Subject: New feed-through screw terminal block for 6 mm² wire

Hello,

We supply panel builders and want our own feed-through screw terminal block for 35 mm top-hat rail. One wire goes in at each end and the block joins them. We expect to sell 2,000,000 a year and want to pay no more than €0.35 each.

The rail is IEC 60715 TH35: 34.7 to 35.3 mm wide, with flanges 1 mm thick, or 1.5 mm on the heavy version. Blocks stand side by side. They must clip on by hand and come off with a screwdriver. Rail space is what our customers run out of, so allow at most 9 mm per block, 70 mm across the rail and 45 mm above it. Keep each under 20 g.

Wires run from 0.5 mm² to 10 mm² solid, and to 6 mm² flexible with insulated ferrules to DIN 46228-4. The 6 mm² ferrule has a 12 mm tube and a soft collar 6.9 mm across. Fitters use a 0.8 x 4 mm blade. Their drivers are set to 0.8 N·m, but on site people reach 1.4 N·m. An 80 N pull along a 6 mm² wire must neither draw it out nor take the block off the rail.

Two complaints about the blocks we sell now: screws fall out when opened fully, and thin wires get pushed in beside the clamp, where they look connected but are not. Neither may happen here.

The block must meet IEC 60947-7-1 at 41 A and 800 V, with UL 94 V-0 insulation. Cabinets are indoors and stay below 40 °C. Live parts must be safe from a finger. Each wire needs a place for a snap-in label, and neighbouring blocks must accept a cross-link held by M3 screws. Labels, links and other accessories will be separate orders.

Regards,
Purchasing, terminals and wiring

# The design

**What has to fit in 9 mm**

The widest thing that goes into this block is the 6.9 mm collar of the ferrule. It is soft, so I let the wire entry press it slightly oval: 6.7 mm wide, with 0.6 mm of plastic on each side. That makes 7.9 mm.

A box closed on both sides is the obvious housing. Another 1.1 mm wall would bring it to 9.0 mm, with nothing left for tolerance, and add a second moulding to every block. I leave one face open instead and let the closed back of the next block cover it. The last block in a row then needs an end cover.

**A clamp that does not lean on plastic**

At 0.8 N·m an M3.5 screw gives about T/(0.2·d) = 0.8/(0.2 × 0.0035) = 1,140 N, and at 1.4 N·m about 2,000 N. Nylon creeps under a steady load, so this force must run in a closed loop of metal.

One way is a brass body with the screws pressing straight on the wires. A body 32.5 x 6.6 x 8 mm with a 4.5 mm bore weighs about 10 g, half the mass allowed, and the turning screw tip chews fine strands. The other way is a flat bar with a steel yoke round each end. The screw runs in the top of the yoke and its tip bears on the bar, so turning it lifts the yoke and presses the wire up against the bar. The bar needs only (32.5 × 4.2 + 7.2 × 2 − 7.1) × 2 = 288 mm³, or 2.6 g of copper. Steel does the rest. With the price in mind I take the yokes.

The bar is 2 mm copper, tin plated. Its ends are 4.2 mm wide to pass through the yokes. The middle widens to 6.2 mm because the M3 hole for the cross-link sits there, which leaves (6.2 − 3) × 2 = 6.4 mm². Even if all 24.5 mm between the clamps were that narrow, 41 A would lose only 0.11 W. Brass has about four times the resistance and would lose over 0.4 W.

The yoke is 1 mm steel strip folded into a tube. One thickness holds only 1.7 pitches of the 0.6 mm thread, so both ends of the strip lap over each other on top and are tapped together, for just over 3 pitches. At 2,000 N each wall carries about 1,000 N. Beside its wider window the section is (7.4 − 4.2) × 1 = 3.2 mm², so the direct pull is about 310 N/mm² before any bending. Soft strip yields below that. The yoke is therefore carburised through and tempered after folding and tapping.

The screw size follows from the 1.4 N·m. In an M3 core that torque makes about 520 N/mm² of shear, equal to 900 N/mm² in tension, too much for an ordinary hardened screw at 640. In M3.5 it is 340 and 590 N/mm². The lead angle is about 3.5 degrees, so the thread locks itself.

The yoke travels 4.7 mm, from 4.8 mm open to 0.1 mm shut. A 10 mm² solid wire is 3.6 mm across and a 0.5 mm² one is 0.8 mm, so both ends of the range are covered.

**The two complaints**

As the yoke rises, a gap opens under its floor. That is where thin wires go astray. A tab hangs from the outer end of the floor and rises with it. With the clamp shut, its lower edge is still 0.2 mm below the floor of the wire entry, which is about 4.5 mm wide where it meets the clamp. The tab's neck is 3.6 mm wide. With the yoke pushed 0.2 mm to one side, about 0.7 mm is left beside it, less than the 0.8 mm wire.

For the loose screws I want a stop above each head. A moulded rim would lock the core that forms the bore, so a hot punch forms it once the screw is in. The hole is 4.7 mm: the 4 mm blade passes and the 5.4 mm head does not. A rim alone could be forced off by a screw that keeps turning. So the screw ends in a plain tip. Past fully open it rises about 0.9 mm, its thread runs out of the yoke and it idles. The rim allows 1.4 mm, and at that height the tip is still inside the upper flap, ready to start again.

**Holding on to the rail**

A separate sliding foot with a spring would add pieces to 2,000,000 blocks. I mould both feet into the housing. Each shoe hangs on two thin legs, the inner one waisted to about 0.7 mm, and has a nose under the flange. A 1 mm flange wedges on a ramp behind the nose; a 1.5 mm flange lies on a land in front of the ramp. A nose clears a 35 mm rail after 1.4 mm of travel and the widest after 1.55 mm. A fixed finger 1.9 mm from the inner leg stops the foot soon after.

The legs decide the plastic. Glass fibre would stiffen the housing but take away the stretch they need, so I use unfilled polyamide, V-0. PA66 stands more heat than PA6, but a 40 °C cabinet plus the 45 K rise the standard allows is 85 °C, and PA6 is good to about 100 °C. The price aim settles it for PA6.

**Making and assembling it**

The housing is injection moulded, opening along its thickness, with 0.5 degrees of draft. Slides form the two wire entries and the screw bores. Thick places are cored out. Bar and yokes come from progressive dies. Screws are cold headed and thread rolled, with a slot for the 0.8 mm blade. Nothing is bought in finished.

The open face also makes assembly simple:

1. Slide a yoke on each end of the bar.
2. Press the group into the housing. The ribs stand 0.1 mm closer than the bar is thick, and their mouths flare to lead it in.
3. Drop the screws down the towers and drive them through the yokes to the bar.
4. Hot stake two lugs over the bar's edge and a rim over each screw.

**Against the brief**

- Size and mass: met. 7.9 of 9 mm of rail, 60 of 70 mm across, 39.7 of 45 mm above the rail, 15 of 20 g.
- Wire range: met. 6 mm² ferrule: to be tested, since its collar has to be pressed 0.2 mm oval by hand. From the collar's seat there are nearly 14 mm for the 12 mm tube. Above about 3.7 mm of opening the plain tip enters the yoke and fewer threads carry; the largest solid wire is just below that.
- 0.8 N·m with the 0.8 x 4 mm blade: met, with 1,140 N on the wire. 1.4 N·m: to be tested. I estimate a lasting set of about 0.03 mm in the yoke even at 1.6 N·m. When overtightened that far, the lugs over the bar need the next block or a cover behind them.
- 80 N pull: the wire holds by calculation (2 × 0.2 × 1,140 = 456 N of friction). The rail latch I count as missed. I estimate that 70 to 90 N pushes one foot to its stop and frees the other nose on most rails. A straight pull presses that side down on the flange, but one slanting more than about 20 degrees away from the panel may not hold. Before release the housing needs a fixed stop against the rail that keeps both noses under the flanges and still lets the block tilt off, to be tested at 80 N, straight and slanting, on thin and heavy rails.
- Rail grip: not shown yet on 1 mm flanges. The noses lap them by about 1.0 mm, but the feet stay spread by some 0.4 mm and nylon creeps, so the grip has to be tried after long warm storage. To be tested on 1.5 mm flanges too: the lap is only about 0.65 mm, and the feet stay spread by some 0.75 mm.
- Clipping on by hand and removal by screwdriver: to be tested. The legs strain about 3 % when the block is clipped on and 5.6 % at release, above the 3 to 4 % I would normally allow, so I have every housing moisture conditioned after moulding. A warm cabinet dries them again, so before release the legs must also be lengthened until they stay within 4 %. On the widest rail the block may also need a pull of some 12 N toward the screwdriver, and a stronger one on 1.5 mm flanges.
- Captive screws: met. Stray wires: not shown yet for a 0.8 mm wire pushed straight in, with only 0.1 mm to spare beside the tab's neck before tolerances. These have to be added up, and the entry narrowed by what they take; to be tested for one pushed in at a slant.
- 41 A and temperature rise: to be tested.
- 800 V: to be tested. The lowest live metal is 9.2 mm from the rail, and 0.8 mm of solid plastic lies behind each yoke. Creepage has still to be traced along the joints between blocks: 800 V asks for at least 10 mm in pollution degree 3.
- V-0: to be confirmed for the grade at the 0.6 mm walls, since the rating depends on thickness.
- Finger safety: met from above. The screw heads stay at least 3.4 mm down bores 6 mm wide, and the bar lies 18.6 mm down a 10 mm gap, where the tapered 12 mm test finger reaches only about 12 mm. To be tested at the wire entries, where the clamp starts only about 6 mm behind a mouth 6.8 mm wide. Missed on the open face of the last block until it has its end cover. That cover needs a second mould and has to be tried with the test finger, released together with the block and supplied for every row.
- Labels and link: met, with four dovetail notches on each shoulder and the M3 hole reached from above. The link has to pass over the back walls, so it needs sleeves about 11 mm long down to the bars.
- Price: not costed, so the €0.35 stays open until parts, tools, conditioning and staking are priced. The single moulding with its own feet, PA6, the small copper bar and one yoke design for both ends all serve it.

One doubt in production is the shallow bead across each of the yoke's floor bends. If the die cannot form it, plain bends are the fallback, but they are weaker, so the yoke must then be tested with them at 1.4 N·m. The model still lacks the fixed stop against the rail, the longer legs, the narrower wire entry and the end cover, and its yokes have the beads, not the plain bends.

design.py (build123d, millimetres) builds the pieces and their assembly, and ends with product, the parts list, where each made piece names the folder of its shop programs. Its other words: bodies: what moves as one, the first standing still; joins: how the copies of a body hold; joints: a tree, each at 0 in the pose drawn; stops: copies that meet at the end of a range; couples: gears, screws, belts and cables; order: each copy with the way it comes from, and how far; show: about six seconds of the product at work; stands: false if it is held, hung or bolted down; mounted: what a wall, door or bench holds; set: formed after fitting; limbs: a latch, tab or flap that bends as part of its piece; yearly: how many are made in a year; spec: the ratings, loads, sizes and flows of such a product.

FILE: design.py
"""Feed-through screw terminal block, 6 mm2, 800 V, 41 A, for a 35 mm top-hat rail."""
from math import cos, degrees, radians, sin, sqrt

from build123d import *


# Rail: IEC 60715 TH35, 34.7 to 35.3 wide; its flanges are 1 thick at 7.5 deep and 1.5 at 15 deep
RAIL_W, RAIL_T, HEAVY_RAIL_T = 35, 1, 1.5
RAIL_SEAT = 6.8  # height of the pads that rest on the flanges
NOSE, KNEE, THROAT, BASE_X = 16.1, 16.7, 17.2, 16
# The edge of a thin flange wedges on the ramp from knee to throat; a thick one lies on the land from nose to knee,
CATCH, LAND, NOSE_FALL = RAIL_SEAT - RAIL_T, RAIL_SEAT - HEAVY_RAIL_T, 0.1
RELEASE = RAIL_W / 2 - NOSE  # with the block held in its place, a nose clears its flange after this travel
FOOT_ROOT, LEG_X, FOOT_TRAVEL = 12, 18.3, 1.9
FINGER_X = LEG_X + FOOT_TRAVEL  # the finger stops the inner leg once the nose is clear of the widest rail
# Each shoe hangs on two legs that lean together, so it moves nearly straight outward, about a centre far below
FOOT_TOP, FOOT_REACH, SWING_X, SWING_Z = 10.6, 32, 11, -55
FOOT_SWING, SNAP_SWING = (degrees(travel / (CATCH - SWING_Z)) for travel in (FOOT_TRAVEL, RELEASE / 2))

# Clamps; the screws' axes lie in y = 0
CLAMP_X, THREAD, PITCH, PLAY = 12.25, 3.5, 0.6, 0.2
TURN = 360 / PITCH  # degrees of the screw for each mm of the yoke
SIDES = {"left": -1, "right": 1}
OPEN = {"left": 3.7, "right": 4.5}  # from the yoke's floor to the bar

# Current bar
BAR_Z, BAR_T, BAR_L, BAR_MIDDLE_L = 25.9, 2, 32.5, 7.2
BAR_TOP = BAR_Z + BAR_T
BAR_W, BAR_MIDDLE_W, BAR_R = 4.2, 6.2, 0.5
LINK_THREAD = 3  # takes the screw of a cross link
GROOVE_W, GROOVE_DEEP, GROOVE_PITCH = 0.6, 0.15, 1.4  # grooves in bar and yoke grip the wire
BAR_GROOVES, BAR_GROOVE_L, FLOOR_GROOVES, FLOOR_GROOVE_L = 4, 3.2, 3, 2.6

# Yoke; z from the underside of its floor, +x toward the wire
STRIP, YOKE_L, YOKE_H, FLAP_L, FLAP_GAP = 1, 7.8, 10, 7.4, 0.1  # the two flaps give 3 turns of hardened thread
YOKE_W = 6.6
FOLD_R = 0.5  # the floor's bends are as tight as the flaps' folds, so that the flat bar shuts the clamp
TAB_R, CORNER_R = 0.7, 0.4
BEAD_W, BEAD_R = 2.8, 1.1
DENT_Z, DENT_H = 2, 0.7  # the wall is dented above each bead
FLOOR_IN, FLOOR_OUT = -3, 2.5
WALL_STEP, WALL_CHAMFER, WALL_TAPER = 2, (1.4, 2.6), (5.8, 7.2)  # heights on the walls' edges
UPPER_Z = YOKE_H - STRIP
LOWER_Z = UPPER_Z - FLAP_GAP - STRIP
FLAP_END, SHOULDER_END, WINDOW_ANGLE, SINK_D = 3.1, 1.7, 30, 3.7
TONGUE_W, WALL_HOLE_D = 3.6, 3
WALL_HOLE_Z = 4.8
# Windows in the two folds: (wall, width, sill, underside of the flap)
WINDOWS = [(-1, 4.2, LOWER_Z - PLAY, UPPER_Z), (1, 3, 7.3, LOWER_Z)]
TAB_DROP, TAB_NECK_Z, TAB_FULL_Z = 4.1, -0.8, -1.8
TAB_NECK, TAB_W, TAB_CHAMFER = 3.6, 5, 0.5  # leaves no room for the thinnest wire to pass under the floor
INSIDE = YOKE_W / 2 - STRIP
SHUT = FOLD_R - sqrt(FOLD_R ** 2 - (BAR_W / 2 - INSIDE + FOLD_R) ** 2)  # gap left when a bend meets the bar's edge
WIDE_OPEN = LOWER_Z - STRIP - BAR_T - SHUT

# Screw; z from its tip
SHANK_L, THREAD_L, WIRE_D, NECK_R = 11, 9, 3.1, 0.2
PILOT_D, PILOT_L, PILOT_R, THREAD_Z = 2.7, 0.8, 0.2, 1.2  # the plain tip finds the yoke's thread and idles in it past open
HEAD_D, HEAD_H, HEAD_R = 5.4, 2.8, 0.2
SLOT_W, SLOT_DEEP = 0.9, 1.2  # for an ISO 2380 blade 0.8 x 4

# Housing; depths run from the open face
HEIGHT, DRAFT = 46.5, 0.5
THICK, FRONT, BACK_WALL = 7.9, -3.6, 1.1
DEEP = THICK - BACK_WALL
FOOT_STEP, TOWER_STEP, RING_STEP, SOCKET_DEEP, LEDGE_H, GATE_H = 1, 1, 1.2, 5, 1.2, 0.9
TIP_TOP, TIP_STEP = 8.5, 0.7  # the fingers' tips and the base's edge stand back less than the feet
CEILING, TOWER_RIM, TOWER_R, TOWER_W = 37.2, 45.4, 4.2, 7
BORE_D, PASSAGE_D, BORE_CHAMFER, HEAD_GAP = 5.6, 3.8, 0.3, 0.6
# Turned past open, a screw rises 0.9 and its thread runs out of the yoke; a rim over its head stops it with its tip still in the flap
SPARE, RIM_D, RIM_H, PUNCH_D = 1.4, 4.7, 0.8, 6  # a hot punch pushes the rim down from the bore's mouth once the screw is in
CORING_AT, CORING_W, CORING_L, CORING_R, CORING_DEEP = (7.2, 0.8), 2.2, 4.4, 0.5, 6  # hollows the tower from above
ENTRY_X, SEAT_X, TRACK_Z, TRACK_W, TRACK_L = 16.9, 6.2, 17.6, 8.4, 19
STOP_X = BAR_L / 2 + PLAY
ROOF = BAR_Z + 0.1  # the wire lies against the bar's underside, clear of the plastic
# Wire entry: (x, y, z, width, height, radius); the soft 6.9 collar of a DIN 46228-4 ferrule for 6 mm2 sinks in 3 deep, pressed 0.2 oval
FUNNEL = [(ENTRY_X - PLAY, 0, ROOF - 2.5, 4.4, 5, 0.5), (19.7, 0.35, 23.8, 6.7, 7.6, 2.5), (26, 0.35, 24.2, 6.8, 11, 2.5)]
SHOULDER, SHOULDER_SLOPE, NOTCHES, NOTCH_PITCH = (21.1, 41), 45, 4, 3.15
HOLE_Z, HOLE_D, RING_D, RIB_W, RIB_L, GATE_Z, GATE_D = 16.3, 3.7, 5.2, 1.2, 8.6, 11.1, 7
SOCKET_AT, SOCKET_D = (23.2, 15.7), 2.1
POST_AT, POST_W = (8.4, 13.9), 1.7
PEG_X, PEG_W, PEG_H = 7.1, 1.2, 1.6  # a peg on each post above the bar
LUG_X, LUG_W, LUG_LAP, LUG_T = 6.95, 1.5, 0.5, 0.8  # staked over the bar's edge, as the mould cannot free a hook so deep
SEAT_LEAD, SEAT_LEAD_L = 0.2, 1.2  # the ribs' ends flare for the bar
BAR_GRIP = 0.1  # the ribs stand this much closer than the bar is thick
LUG_Y, SEAT_Y = -BAR_W / 2, BAR_W / 2
# Ejector pads: (distance from the middle, z, diameter)
PADS = [(5.2, 28.7, 1.4), (5.1, 23.4, 1.3), (5.1, 18.2, 1.5), (7.1, 7.8, 1)]
MARKS, MARK_D, MARK_DEEP = [(5.2, 28.7), (5.1, 23.4), (5.1, 18.2), (20.4, 16.3), (26, 15.1)], 1, 0.1
SHOE_PADS = {"left": [(21.6, 3.4, 1.2), (19.8, 0.9, 1.2)], "right": [(20.5, 3.6, 1.2), (19.9, 0.9, 1.2)]}

# Outlines of the housing: corners (distance from the middle, z, radius)
FLANK = [(5, 38.8, 0), (5, HEIGHT, 0.6), (16.9, HEIGHT, 0.5), (16.6, 45.5, 0.4), (25.3, 36.8, 0.5), (26, 37.2, 0.3), (26.5, 36.4, 0.4),
         (22.9, 31.2, 12), (22.9, 20.2, 12), (28.4, 14.3, 0.6), (27.5, 13.3, 0.2), (27.5, 12.7, 0.2)]
FOOT = {"left": [(31.8, 12.7, 0.6), (31.8, 11.3, 0.6), (30.4, 10.8, 0.5), (28.3, 10.8, 0.8), (27.1, 7.2, 10), (26.3, 3.5, 0.25), (27, 3.5, 0.25),
                 (27.7, 5.6, 0.3), (31, 5.6, 1), (31, 2.1, 1.6)],
        "right": [(28.2, 12.5, 0.4), (28.2, 11.4, 0.5), (26, 11.4, 0.8), (24.8, 7.7, 10), (24, 3.6, 0.25), (24.7, 3.6, 0.25), (25.1, 5.1, 0.2),
                  (27.7, 5.1, 1.2), (27.7, 1.9, 1.5)]}
SHOE = [(17.7, -0.15, 1.2), (16.2, 2.8, 5), (NOSE, LAND - NOSE_FALL, 0.1), (KNEE, LAND, 0.2), (THROAT, CATCH + NOSE_FALL, 0.3), (17.8, 9.4, 8),
        (17.6, FOOT_ROOT, 0.6), (BASE_X, FOOT_ROOT, 0.7), (BASE_X, RAIL_SEAT, 0.4), (14.5, RAIL_SEAT, 0.4), (14.1, 7.1, 0.4)]
# The legs are waisted, so that they strain evenly along their length
INNER_LEG = [(18.7, FOOT_ROOT, 0.5), (LEG_X, 8.4, 12), (LEG_X, 4.8, 0.5)]
FOOT_WINDOW = {"left": INNER_LEG + [(25.3, 3.4, 0.6), (27.3, 10.9, 0.6), (25, 10.9, 0.4), (22.5, 4.9, 0.5), (FINGER_X, 5.5, 0.3),
                                    (FINGER_X, FOOT_ROOT, 0.5)],
               "right": INNER_LEG + [(23, 4, 0.6), (25.1, FOOT_ROOT, 0.6), (23.4, FOOT_ROOT, 0.5), (22.2, 5.1, 0.5), (FINGER_X, 5.3, 0.4),
                                     (FINGER_X, FOOT_ROOT, 0.5)]}
FINGER_WINDOW = [(21.1, 11.5, 0.4), (21.1, 7.9, 0.3), (21.5, 7.3, 0.5), (21.3, 6.7, 0.2), (22.3, 6.6, 0.4), (23.2, 8.4, 3), (24.2, 11.5, 0.4)]
FINGER_POCKET = [(21, FOOT_ROOT, 0.5), (21, 6.5, 0.3), (21.9, 6.5, 0.3), (22.3, FOOT_ROOT, 0.5)]
SHOE_POCKET = {"left": [(17.1, 4.3, 0.5), (18.3, 0.6, 0.5), (24.6, 2.1, 0.3), (24.6, 3, 0.3)],
               "right": [(17.2, 4.3, 0.5), (18.4, 0.6, 0.5), (23.6, 2.1, 0.4), (23.6, 3.2, 0.4)]}
HOOK_NOTCH = {"left": [(26.7, 3.6, 0), (27.8, 3.3, 0.2), (28.4, 4.6, 0.8), (30.9, 5.9, 0), (27.2, 5.9, 0)],
              "right": [(24.4, 3.7, 0), (25.9, 3.4, 0.2), (26.1, 5.4, 0), (24.7, 5.4, 0)]}
FOOT_RELIEF = {"left": [(24.2, 13.3, 0), (24.2, FOOT_ROOT, 0.6), (30.2, FOOT_ROOT, 0.3), (33, 8, 0), (33, -1, 0)],
               "right": [(24.2, 13.3, 0), (24.6, FOOT_ROOT, 0.6), (26.7, FOOT_ROOT, 0.3), (33, 4, 0), (33, -1, 0)]}
FINGER_TIP = {"left": [(19.1, TIP_TOP, 0), (19.1, 5.2, 0), (23, 4.4, 0), (25.2, TIP_TOP, 0)],
              "right": [(19.1, TIP_TOP, 0), (19.1, 5.1, 0), (22.5, 4.6, 0), (23.5, TIP_TOP, 0)]}
BASE_EDGE = [(16.6, TIP_TOP, 0), (16.6, 6.3, 0)]
YOKE_POCKET = [(18.8, 36.7, 0.3), (15.6, 36.7, 0.2), (15.2, CEILING, 0.2), (9.1, CEILING, 0.2), (8.6, 36.7, 0.2), (7.7, 36.7, 0.2), (5.3, 34.3, 0.3),
               (5.3, BAR_Z + 1, 0), (5.8, BAR_Z + 1, 0), (5.8, 18.5, 0.2), (13.3, 15, 0.4), (17.7, 15, 0.2), (17.7, 19.8, 0.2), (ENTRY_X, 20.1, 0.2),
               (ENTRY_X, BAR_TOP, 0.2), (18, BAR_TOP, 0.4), (18.8, 28.7, 0.4)]
CHANNEL = [(4.5, 39.5, 0), (4.5, 38.9, 0), (8.3, 39.4, 0.5), (8.3, 37.6, 0.3), (7.3, 37.5, 0.4), (4.5, 34.8, 0.4),
           (4.5, BAR_Z + 1, 0), (4.8, BAR_Z + 1, 0), (4.8, 18.7, 0.3), (1.5, 18.7, 1), (0.6, 19.1, 1)]
BASE_POCKET = [(15.2, 8, 0.3), (15.2, 13.9, 0.3), (13.2, 13.9, 0.4), (5, 17.8, 0.4)]
UPPER_POCKET = [(18.8, 37.5, 0.4), (18.8, 39.2, 0.5), (14.2, 43.8, 0), (14.2, 38, 0), (15.5, 38, 0.2), (15.9, 37.5, 0.2)]
SHOULDER_POCKET = [(19.7, 38.3, 0.5), (19.7, 29.5, 0.6), (22.5, 32, 1), (23.8, 34.2, 0.3)]
WAIST_POCKET = [(18.5, 19.5, 0.5), (18.5, 17.1, 0.4), (22.1, 17.1, 0.4), (22.1, 18, 0.4)]
SPRING_SLOT = [(16.4, 13.9, 0.2), (16.4, 12.9, 0.2), (25.7, 12.9, 0.6), (25.6, 14.7, 0.6), (23.2, 13.3, 2), (21.3, 14.4, 1.2), (21.1, 15.5, 0.3),
               (20.1, 15.5, 0.3), (19.6, 16, 0.3), (18.5, 16, 0.5), (18.5, 13.9, 0.4)]
TOWER_RECESS = [(5.9, TOWER_RIM, 0.4), (5.9, 38, 0), (8, 38, 0), (9.3, 36.5, 0), (10.4, 36.5, 0), (10.4, TOWER_RIM, 0)]
POCKET_STEP = [(5, 31.8, 0), (7.7, 31.8, 0), (7.7, 37, 0), (7.4, 37, 0), (5, 34.6, 0)]
BAR_LEDGE = [(5, 24.4, 0), (5, BAR_Z, 0)]
BAR_STOP = [(STOP_X, ROOF, 0), (17.2, ROOF, 0), (17.2, BAR_TOP, 0), (STOP_X, BAR_TOP, 0)]
BAR_POST = [(5, BAR_TOP, 0), (7.7, BAR_TOP, 0), (7.7, 30.2, 0.3), (6.4, 30.2, 0.3), (6.4, 29, 0), (5, 29, 0)]
NOTCH = [(1.3, 0.4, 0), (0.6, -0.6, 0.4), (1.2, -1.1, 0.3), (1.1, -1.8, 0.35)]  # dovetail for a label: (along, out of the shoulder, radius)

FROM_BELOW = (Align.CENTER, Align.MIN)


def flipped(corners, sign=-1):
    return [(sign * x, *rest) for x, *rest in corners]


def joined(right, left=None):
    """One outline from its right and left halves."""
    return right + flipped(left or right)[::-1]


class Outline(BaseSketchObject):
    """A polygon with a radius at each corner."""

    def __init__(self, corners, mode=Mode.ADD):
        with BuildLine(mode=Mode.PRIVATE) as rim:
            FilletPolyline([c[:2] for c in corners], radius=[c[2] for c in corners], close=True)
        super().__init__(Face(rim.wire()), mode=mode)


def at_depth(depth):
    return Plane.XZ.offset(-FRONT - depth)


def extrude_drafted(start, end, mode=Mode.ADD):
    """Extrudes the sketch from its depth in the housing to another, narrowing by the draft."""
    root = Plane((0, FRONT + start, 0), z_dir=(0, end - start, 0))
    prisms = extrude(amount=start - end, mode=Mode.PRIVATE).solids()
    add([prism.draft(prism.faces().sort_by(Axis.Y)[1:-1], root, DRAFT) for prism in prisms], mode=mode)


def tower_cores():
    """What the upper slide forms in the right tower: the screw's bore, and a hollow beside it."""
    seat = BAR_TOP + SHANK_L - HEAD_GAP
    with BuildPart() as cores:
        with BuildSketch(Plane.XY.offset(seat)):
            with Locations((CLAMP_X, 0)):
                Circle(BORE_D / 2)
        extrude(amount=HEIGHT - seat, taper=-DRAFT)
        with Locations((CLAMP_X, 0, seat)):
            Cylinder(PASSAGE_D / 2, 2 * (seat - CEILING + PLAY))
        with Locations((CLAMP_X, 0, HEIGHT)):
            Cone(BORE_D / 2 - BORE_CHAMFER, BORE_D / 2 + BORE_CHAMFER, 2 * BORE_CHAMFER, align=(Align.CENTER, Align.CENTER, Align.MAX))
        with BuildSketch(Plane.XY.offset(HEIGHT)):
            with Locations(CORING_AT):
                RectangleRounded(CORING_W, CORING_L, CORING_R)
        extrude(amount=-CORING_DEEP, taper=DRAFT)
    return cores.part


def wire_funnel():
    """What the side slide forms in the right end."""
    with BuildPart() as funnel:
        for x, y, z, width, height, radius in FUNNEL:
            with BuildSketch(Plane.YZ.offset(x)):
                with Locations((y, z)):
                    RectangleRounded(width, height, radius)
        loft(ruled=True)
    return funnel.part


def foot_relief():
    """The step by which feet and base stand back from the open face."""
    with BuildPart() as step:
        with BuildSketch(at_depth(0)):
            Outline(joined(FOOT_RELIEF["right"], FOOT_RELIEF["left"]))
        extrude_drafted(0, FOOT_STEP)
        with BuildSketch(at_depth(FOOT_STEP)):
            for corners in (FINGER_TIP["right"], flipped(FINGER_TIP["left"]), joined(BASE_EDGE)):
                Outline(corners)
        extrude_drafted(FOOT_STEP, TIP_STEP, Mode.SUBTRACT)
    return step.part


def slab():
    """The housing's outside, as the mould's cavity forms it."""
    with BuildPart() as body:
        with BuildSketch(at_depth(0)):
            Outline(joined(FLANK + FOOT["right"] + SHOE, FLANK + FOOT["left"] + SHOE))
        extrude_drafted(0, THICK)
    return body.part

def moulding():
    """The housing before it is staked."""
    with BuildPart() as housing:
        add(slab())

        # Screw towers: a recess and a pocket lay their round flanks bare
        for corners, depth in ((TOWER_RECESS, TOWER_STEP), (UPPER_POCKET, DEEP)):
            with BuildSketch(at_depth(0)):
                Outline(corners)
                mirror(about=Plane.YZ)
            extrude_drafted(0, depth, Mode.SUBTRACT)
        with BuildSketch(Plane.XY.offset(CEILING)):
            with Locations((CLAMP_X, FRONT)):
                Trapezoid(TOWER_W, DEEP, 90 + DRAFT, align=FROM_BELOW)
            with Locations((CLAMP_X, DEEP / 2)):
                SlotCenterToCenter(DEEP, 2 * TOWER_R, rotation=90, mode=Mode.INTERSECT)
            mirror(about=Plane.YZ)
        extrude(amount=TOWER_RIM - CEILING)

        # Pockets and label notches, down to the back wall
        with BuildSketch(at_depth(0)):
            for corners in (YOKE_POCKET, SHOULDER_POCKET, WAIST_POCKET, SPRING_SLOT):
                Outline(corners)
            with Locations(Location(SHOULDER, -SHOULDER_SLOPE)), GridLocations(NOTCH_PITCH, 0, NOTCHES, 1):
                Outline(joined(NOTCH))
            mirror(about=Plane.YZ)
            for corners in (joined(CHANNEL), joined(BASE_POCKET), FINGER_POCKET, SHOE_POCKET["right"], flipped(SHOE_POCKET["left"])):
                Outline(corners)
            for side, sign in SIDES.items():
                for x, z, d in flipped(PADS + SHOE_PADS[side], sign):
                    with Locations((x, z)):
                        Circle(d / 2, mode=Mode.SUBTRACT)
        extrude_drafted(0, DEEP, Mode.SUBTRACT)

        # Base: gate pad, ring with its rib, two posts
        with BuildSketch(at_depth(DEEP)):
            with Locations((0, GATE_Z)):
                Circle(GATE_D / 2)
        extrude_drafted(DEEP, DEEP - GATE_H)
        with BuildSketch(at_depth(DEEP)):
            with Locations((0, HOLE_Z)):
                Circle(RING_D / 2)
                Rectangle(RIB_W, RIB_L, align=(Align.CENTER, Align.MAX))
            with Locations(POST_AT, *flipped([POST_AT])):
                Circle(POST_W / 2)
                Rectangle(POST_W, POST_W / 2, align=(Align.CENTER, Align.MAX))
        extrude_drafted(DEEP, RING_STEP)

        # Spring feet, set back from the open face, with notches for the screwdriver; centre hole; sockets for the end cover
        with BuildSketch(at_depth(0)):
            for corners in (FOOT_WINDOW["right"], flipped(FOOT_WINDOW["left"]), flipped(FINGER_WINDOW)):
                Outline(corners)
            with Locations((0, HOLE_Z)):
                Circle(HOLE_D / 2)
        extrude_drafted(0, THICK, Mode.SUBTRACT)
        add(foot_relief(), mode=Mode.SUBTRACT)
        with BuildSketch(at_depth(0)):
            for side, sign in SIDES.items():
                Outline(flipped(HOOK_NOTCH[side], sign))
        extrude_drafted(0, DEEP, Mode.SUBTRACT)
        with BuildSketch(at_depth(0)):
            with Locations(SOCKET_AT, *flipped([SOCKET_AT])):
                Circle(SOCKET_D / 2)
        extrude_drafted(0, SOCKET_DEEP, Mode.SUBTRACT)

        # Marks of the ejector pins
        with BuildSketch(at_depth(0)):
            with Locations(*MARKS, *flipped(MARKS)):
                Circle(MARK_D / 2)
        extrude(amount=-MARK_DEEP, mode=Mode.SUBTRACT)

        # Seat of the bar: a flared slot in the ribs, ledge, end stops, and two posts with their pegs
        with BuildSketch(Plane.YZ):
            top, mouth = BAR_TOP - BAR_GRIP, FRONT + SEAT_LEAD_L
            Polygon((FRONT, BAR_Z - SEAT_LEAD), (mouth, BAR_Z), (SEAT_Y, BAR_Z), (SEAT_Y, top), (mouth, top), (FRONT, top + SEAT_LEAD), align=None)
        extrude(amount=SEAT_X, both=True, mode=Mode.SUBTRACT)
        with BuildSketch(at_depth(DEEP)):
            Outline(POCKET_STEP)
            mirror(about=Plane.YZ)
            Outline(joined(BAR_LEDGE))
        extrude_drafted(DEEP, DEEP - LEDGE_H)
        with BuildSketch(at_depth(DEEP)):
            Outline(BAR_STOP)
            Outline(BAR_POST)
            mirror(about=Plane.YZ)
        extrude_drafted(DEEP, LUG_Y - FRONT)
        with BuildSketch(at_depth(DEEP)):
            with Locations((-PEG_X, BAR_TOP), (PEG_X, BAR_TOP)):
                Rectangle(PEG_W, PEG_H, align=FROM_BELOW)
        extrude_drafted(DEEP, 0)

        # Tracks that guide the yokes, screw bores and wire entries
        with BuildSketch(at_depth(DEEP)):
            with Locations((-CLAMP_X, TRACK_Z), (CLAMP_X, TRACK_Z)):
                Rectangle(TRACK_W, TRACK_L, align=FROM_BELOW)
        extrude(amount=FRONT + DEEP - YOKE_W / 2 - PLAY, mode=Mode.SUBTRACT)
        cores = [tower_cores(), wire_funnel()]
        add(cores + [core.mirror(Plane.YZ) for core in cores], mode=Mode.SUBTRACT)
    return housing.part

def make_housing():
    """The moulding, hot staked once the metal parts are in."""
    rim = BAR_TOP + SHANK_L + HEAD_H + SPARE
    with BuildPart() as housing:
        add(moulding())

        # A rim over each screw's head
        with Locations((-CLAMP_X, 0, rim), (CLAMP_X, 0, rim)):
            Cylinder(PUNCH_D / 2, RIM_H, align=(Align.CENTER, Align.CENTER, Align.MIN))
        with Locations((-CLAMP_X, 0, HEIGHT), (CLAMP_X, 0, HEIGHT)):
            CounterBoreHole(RIM_D / 2, PUNCH_D / 2, HEIGHT - rim - RIM_H, HEIGHT - rim)

        # Each peg is pressed down into a lug over the bar's edge
        with BuildSketch(at_depth(LUG_Y - FRONT)):
            with Locations((-LUG_X, BAR_TOP - LUG_LAP), (LUG_X, BAR_TOP - LUG_LAP)):
                RectangleRounded(LUG_W, LUG_LAP + PEG_H, PLAY, align=FROM_BELOW)
        extrude(amount=LUG_T)
        with BuildSketch(at_depth(LUG_Y - FRONT - LUG_T)):
            with Locations((-PEG_X, BAR_TOP), (PEG_X, BAR_TOP)):
                Rectangle(PEG_W, PEG_H, align=FROM_BELOW)
        extrude(amount=LUG_Y - FRONT, mode=Mode.SUBTRACT)
    return housing.part


def make_bar():
    with BuildPart() as bar:
        with BuildSketch() as plan:
            Rectangle(BAR_L, BAR_W)
            Rectangle(BAR_MIDDLE_L, BAR_MIDDLE_W)
            fillet(plan.vertices(), BAR_R)
        extrude(amount=BAR_T)
        Hole(LINK_THREAD / 2)
        with BuildSketch():
            with Locations((-CLAMP_X, 0), (CLAMP_X, 0)), GridLocations(GROOVE_PITCH, 0, BAR_GROOVES, 1):
                Rectangle(GROOVE_W, BAR_GROOVE_L)
        extrude(amount=GROOVE_DEEP, mode=Mode.SUBTRACT)
    return bar.part


def make_yoke():
    half, wall, end, flap = STRIP / 2, INSIDE + STRIP / 2, YOKE_L / 2, FLAP_L / 2
    with BuildPart() as yoke:
        # The strip, folded into a tube with two flaps on top, and trimmed to its side view
        with BuildSketch(Plane.YZ):
            with BuildLine():
                FilletPolyline((-SHOULDER_END, LOWER_Z + half), (wall, LOWER_Z + half), (wall, half), (-wall, half), (-wall, UPPER_Z + half),
                               (FLAP_END, UPPER_Z + half), radius=FOLD_R + half)
            trace(line_width=STRIP)
        extrude(amount=end, both=True)
        with BuildSketch(Plane.XZ):
            Outline([(FLOOR_IN, 0, 0), (FLOOR_OUT, 0, 0), (FLOOR_OUT, WALL_CHAMFER[0], CORNER_R), (end, WALL_CHAMFER[1], CORNER_R),
                     (end, WALL_TAPER[0], 0), (flap, WALL_TAPER[1], 0), (flap, YOKE_H, 0), (-flap, YOKE_H, 0), (-flap, WALL_TAPER[1], 0),
                     (-end, WALL_TAPER[0], 0), (-end, WALL_STEP, CORNER_R), (FLOOR_IN, WALL_STEP, CORNER_R)])
        extrude(amount=YOKE_W / 2, both=True, mode=Mode.INTERSECT)
        fillet([e for e in yoke.edges().filter_by(Axis.Z) if round(e.center().Y, 3) in (FLAP_END, -SHOULDER_END)], CORNER_R)

        # A window in each fold; the lower flap's tongue lies in the wider one
        reach = FOLD_R + STRIP + FLAP_GAP
        edge = (reach * sin(radians(WINDOW_ANGLE)), reach * cos(radians(WINDOW_ANGLE)))
        for sign, width, sill, under in WINDOWS:
            with BuildSketch(Plane.YZ):
                with Locations((sign * (INSIDE - FOLD_R), under - FOLD_R)):
                    low = sill - under + FOLD_R
                    Polygon(flipped([(0, low), (0, 0), edge, (reach, edge[1]), (reach, low)], sign), align=None)
            extrude(amount=width / 2, both=True, mode=Mode.SUBTRACT)
        with BuildSketch(Plane.XY.offset(LOWER_Z)):
            RectangleRounded(TONGUE_W, FLAP_END, CORNER_R, align=(Align.CENTER, Align.MAX))
        extrude(amount=STRIP)
        with Locations(Plane.ZX.offset(YOKE_W / 2) * Pos(WALL_HOLE_Z, 0)):
            Hole(WALL_HOLE_D / 2, STRIP)
        with Locations((0, 0, YOKE_H)):
            CounterSinkHole(THREAD / 2, SINK_D / 2, YOKE_H - LOWER_Z, 90)

        # Guard tab, and grooves across the floor
        with BuildSketch(Plane.XZ):
            with BuildLine():
                FilletPolyline((0, half), (FLOOR_OUT + TAB_R + half, half), (FLOOR_OUT + TAB_R + half, TAB_NECK_Z), radius=TAB_R + half)
            trace(line_width=STRIP)
        extrude(amount=TAB_NECK / 2, both=True)
        with BuildSketch(Plane.YZ.offset(FLOOR_OUT + TAB_R)):
            Outline(joined([(TAB_NECK / 2, TAB_NECK_Z, 0), (TAB_W / 2, TAB_FULL_Z, CORNER_R), (TAB_W / 2, TAB_CHAMFER - TAB_DROP, 0),
                            (TAB_W / 2 - TAB_CHAMFER, -TAB_DROP, 0)]))
        extrude(amount=STRIP)
        with BuildSketch(Plane.XY.offset(STRIP)):
            with GridLocations(GROOVE_PITCH, 0, FLOOR_GROOVES, 1):
                Rectangle(GROOVE_W, FLOOR_GROOVE_L)
        extrude(amount=-GROOVE_DEEP, mode=Mode.SUBTRACT)

        # A bead across each of the floor's bends, and the dent above it
        with BuildSketch(Plane.YZ):
            RectangleRounded(YOKE_W, DENT_Z + DENT_H, BEAD_R, align=FROM_BELOW)
            with Locations((0, STRIP / 2)):
                RectangleRounded(YOKE_W - STRIP, YOKE_H, STRIP, align=FROM_BELOW, mode=Mode.SUBTRACT)
        extrude(amount=BEAD_W / 2, both=True)
        with Locations((0, -YOKE_W / 2, DENT_Z), (0, YOKE_W / 2, DENT_Z)):
            Box(BEAD_W, 2 * GROOVE_DEEP, DENT_H, mode=Mode.SUBTRACT)
    return yoke.part


def make_screw():
    top = SHANK_L + HEAD_H
    with BuildPart() as screw:
        with BuildSketch(Plane.XZ):
            Outline([(0, 0, 0), (PILOT_D / 2, 0, PILOT_R), (PILOT_D / 2, PILOT_L, 0), (THREAD / 2, THREAD_Z, 0), (THREAD / 2, THREAD_L, 0),
                     (WIRE_D / 2, THREAD_L, 0), (WIRE_D / 2, SHANK_L, NECK_R), (HEAD_D / 2, SHANK_L, HEAD_R), (HEAD_D / 2, top, HEAD_R), (0, top, 0)])
        revolve(axis=Axis.Z)
        with Locations((0, 0, top)):
            Box(HEAD_D, SLOT_W, 2 * SLOT_DEEP, mode=Mode.SUBTRACT)
    return screw.part


if __name__ == "__main__":
    housing, bar, yoke, screw = make_housing(), make_bar(), make_yoke(), make_screw()
    assembly = Compound(children=[
        Location((0, 0, 0)) * housing,  # Housing-1
        Location((0, 0, BAR_Z)) * bar,  # Current bar-1
        Location((-CLAMP_X, 0, BAR_Z - OPEN["left"] - STRIP), (0, 0, 180)) * yoke,  # Yoke-1
        Location((CLAMP_X, 0, BAR_Z - OPEN["right"] - STRIP)) * yoke,  # Yoke-2
        Location((-CLAMP_X, 0, BAR_TOP)) * screw,  # Screw-1
        Location((CLAMP_X, 0, BAR_TOP)) * screw,  # Screw-2
    ])

CLAMPS = [(side, sign, f"Yoke-{n}", f"Screw-{n}") for n, (side, sign) in enumerate(SIDES.items(), 1)]
product = {
    "name": "Feed-through screw terminal block, 6 mm2",
    "yearly": 2000000,
    "pieces": {
        "Housing": {"folder": "housing", "material": "PA6 V0", "finish": "#bdb5a4 plastic", "set": True},
        "Current bar": {"folder": "bar", "material": "copper", "finish": "tin"},
        "Yoke": {"folder": "yoke", "material": "steel DC01", "finish": "zinc steel",
                 "threads": [{"male": False, "d": THREAD, "pitch": PITCH, "from": [0, 0, LOWER_Z], "to": [0, 0, YOKE_H]}]},
        "Screw": {"folder": "screw", "material": "bolt steel 23MnB4", "finish": "zinc steel",
                  "threads": [{"male": True, "d": THREAD, "pitch": PITCH, "from": [0, 0, PILOT_L], "to": [0, 0, THREAD_L]}]},
    },
    "bodies": {"frame": ["Housing-1", "Current bar-1"], "left yoke": ["Yoke-1"], "right yoke": ["Yoke-2"],
               "left screw": ["Screw-1"], "right screw": ["Screw-2"]},
    "joins": [["Current bar-1", "Housing-1", "press"], ["Housing-1", "Current bar-1", "stake"]],
    # The thread locks itself. The ranges run from open to shut; past open the screw only idles on its plain tip
    "joints": [joint for side, sign, _, _ in CLAMPS for joint in (
        {"name": f"{side} screw", "type": "hinge", "on": "frame", "moves": f"{side} screw", "at": [sign * CLAMP_X, 0, BAR_TOP + SHANK_L],
         "axis": [0, 0, -1], "range": [(OPEN[side] - WIDE_OPEN) * TURN, (OPEN[side] - SHUT) * TURN]},
        {"name": f"{side} yoke", "type": "slide", "on": "frame", "moves": f"{side} yoke", "at": [sign * CLAMP_X, 0, BAR_Z],
         "axis": [0, 0, 1], "range": [OPEN[side] - WIDE_OPEN, OPEN[side] - SHUT]})],
    "couples": [{"follows": f"{side} yoke", "drive": f"{side} screw", "ratio": 1 / TURN, "between": [nut, bolt]} for side, _, nut, bolt in CLAMPS],
    "stops": [{"joint": f"{side} yoke", "at": OPEN[side] - gap, "between": [nut, "Current bar-1"]} for side, _, nut, _ in CLAMPS for gap in (WIDE_OPEN, SHUT)],
    "limbs": [{"name": f"{side} foot", "of": "Housing-1", "at": [sign * SWING_X, 0, SWING_Z], "axis": [0, sign, 0], "range": [0, FOOT_SWING],
               "box": [[min(ends), FRONT, -PLAY], [max(ends), FRONT + THICK + PLAY, FOOT_TOP]]}
              for side, sign in SIDES.items() for ends in [(sign * (NOSE + BASE_X) / 2, sign * FOOT_REACH)]],
    "order": [
        {"put": ["Housing-1"]},
        {"group": "clamps", "steps": [{"put": ["Current bar-1"]},
                                      {"put": ["Yoke-1"], "from": [-1, 0, 0], "travel": 12},
                                      {"put": ["Yoke-2"], "from": [1, 0, 0], "travel": 12}]},
        {"put": ["@clamps"], "from": [0, -1, 0], "travel": 12},
        # The screws drop down their plain bores and are driven into the yokes; the lugs and rims are staked last
        {"put": ["Screw-1", "Screw-2"], "from": [0, 0, 1], "travel": 22},
    ],
    "show": [{"move": {"left foot": SNAP_SWING, "right foot": SNAP_SWING}, "seconds": 0.6},
             {"move": {"left foot": 0, "right foot": 0}, "seconds": 0.3},
             {"move": {"left screw": (OPEN["left"] - SHUT) * TURN}, "seconds": 1.7},
             {"move": {"right screw": (OPEN["right"] - SHUT) * TURN}, "seconds": 1.9},
             {"move": {"left screw": 0, "right screw": 0}, "seconds": 1.7}],
    # It hangs on the rail, where the next block or an end cover shuts the open face; neither is part of it
    "stands": False,
    "mounted": ["Housing-1"],
    "spec": {"size": [60, THICK, HEIGHT], "grams": 15, "volts": 800,
             "work": [{"drive": f"{side} screw", "by": "hand", "out": f"{side} yoke", "travel": 4.7, "newtons": 1000} for side in SIDES],
             "loads": [{"joint": f"{side} screw", "newton_metres": 1.6} for side in SIDES]},
}
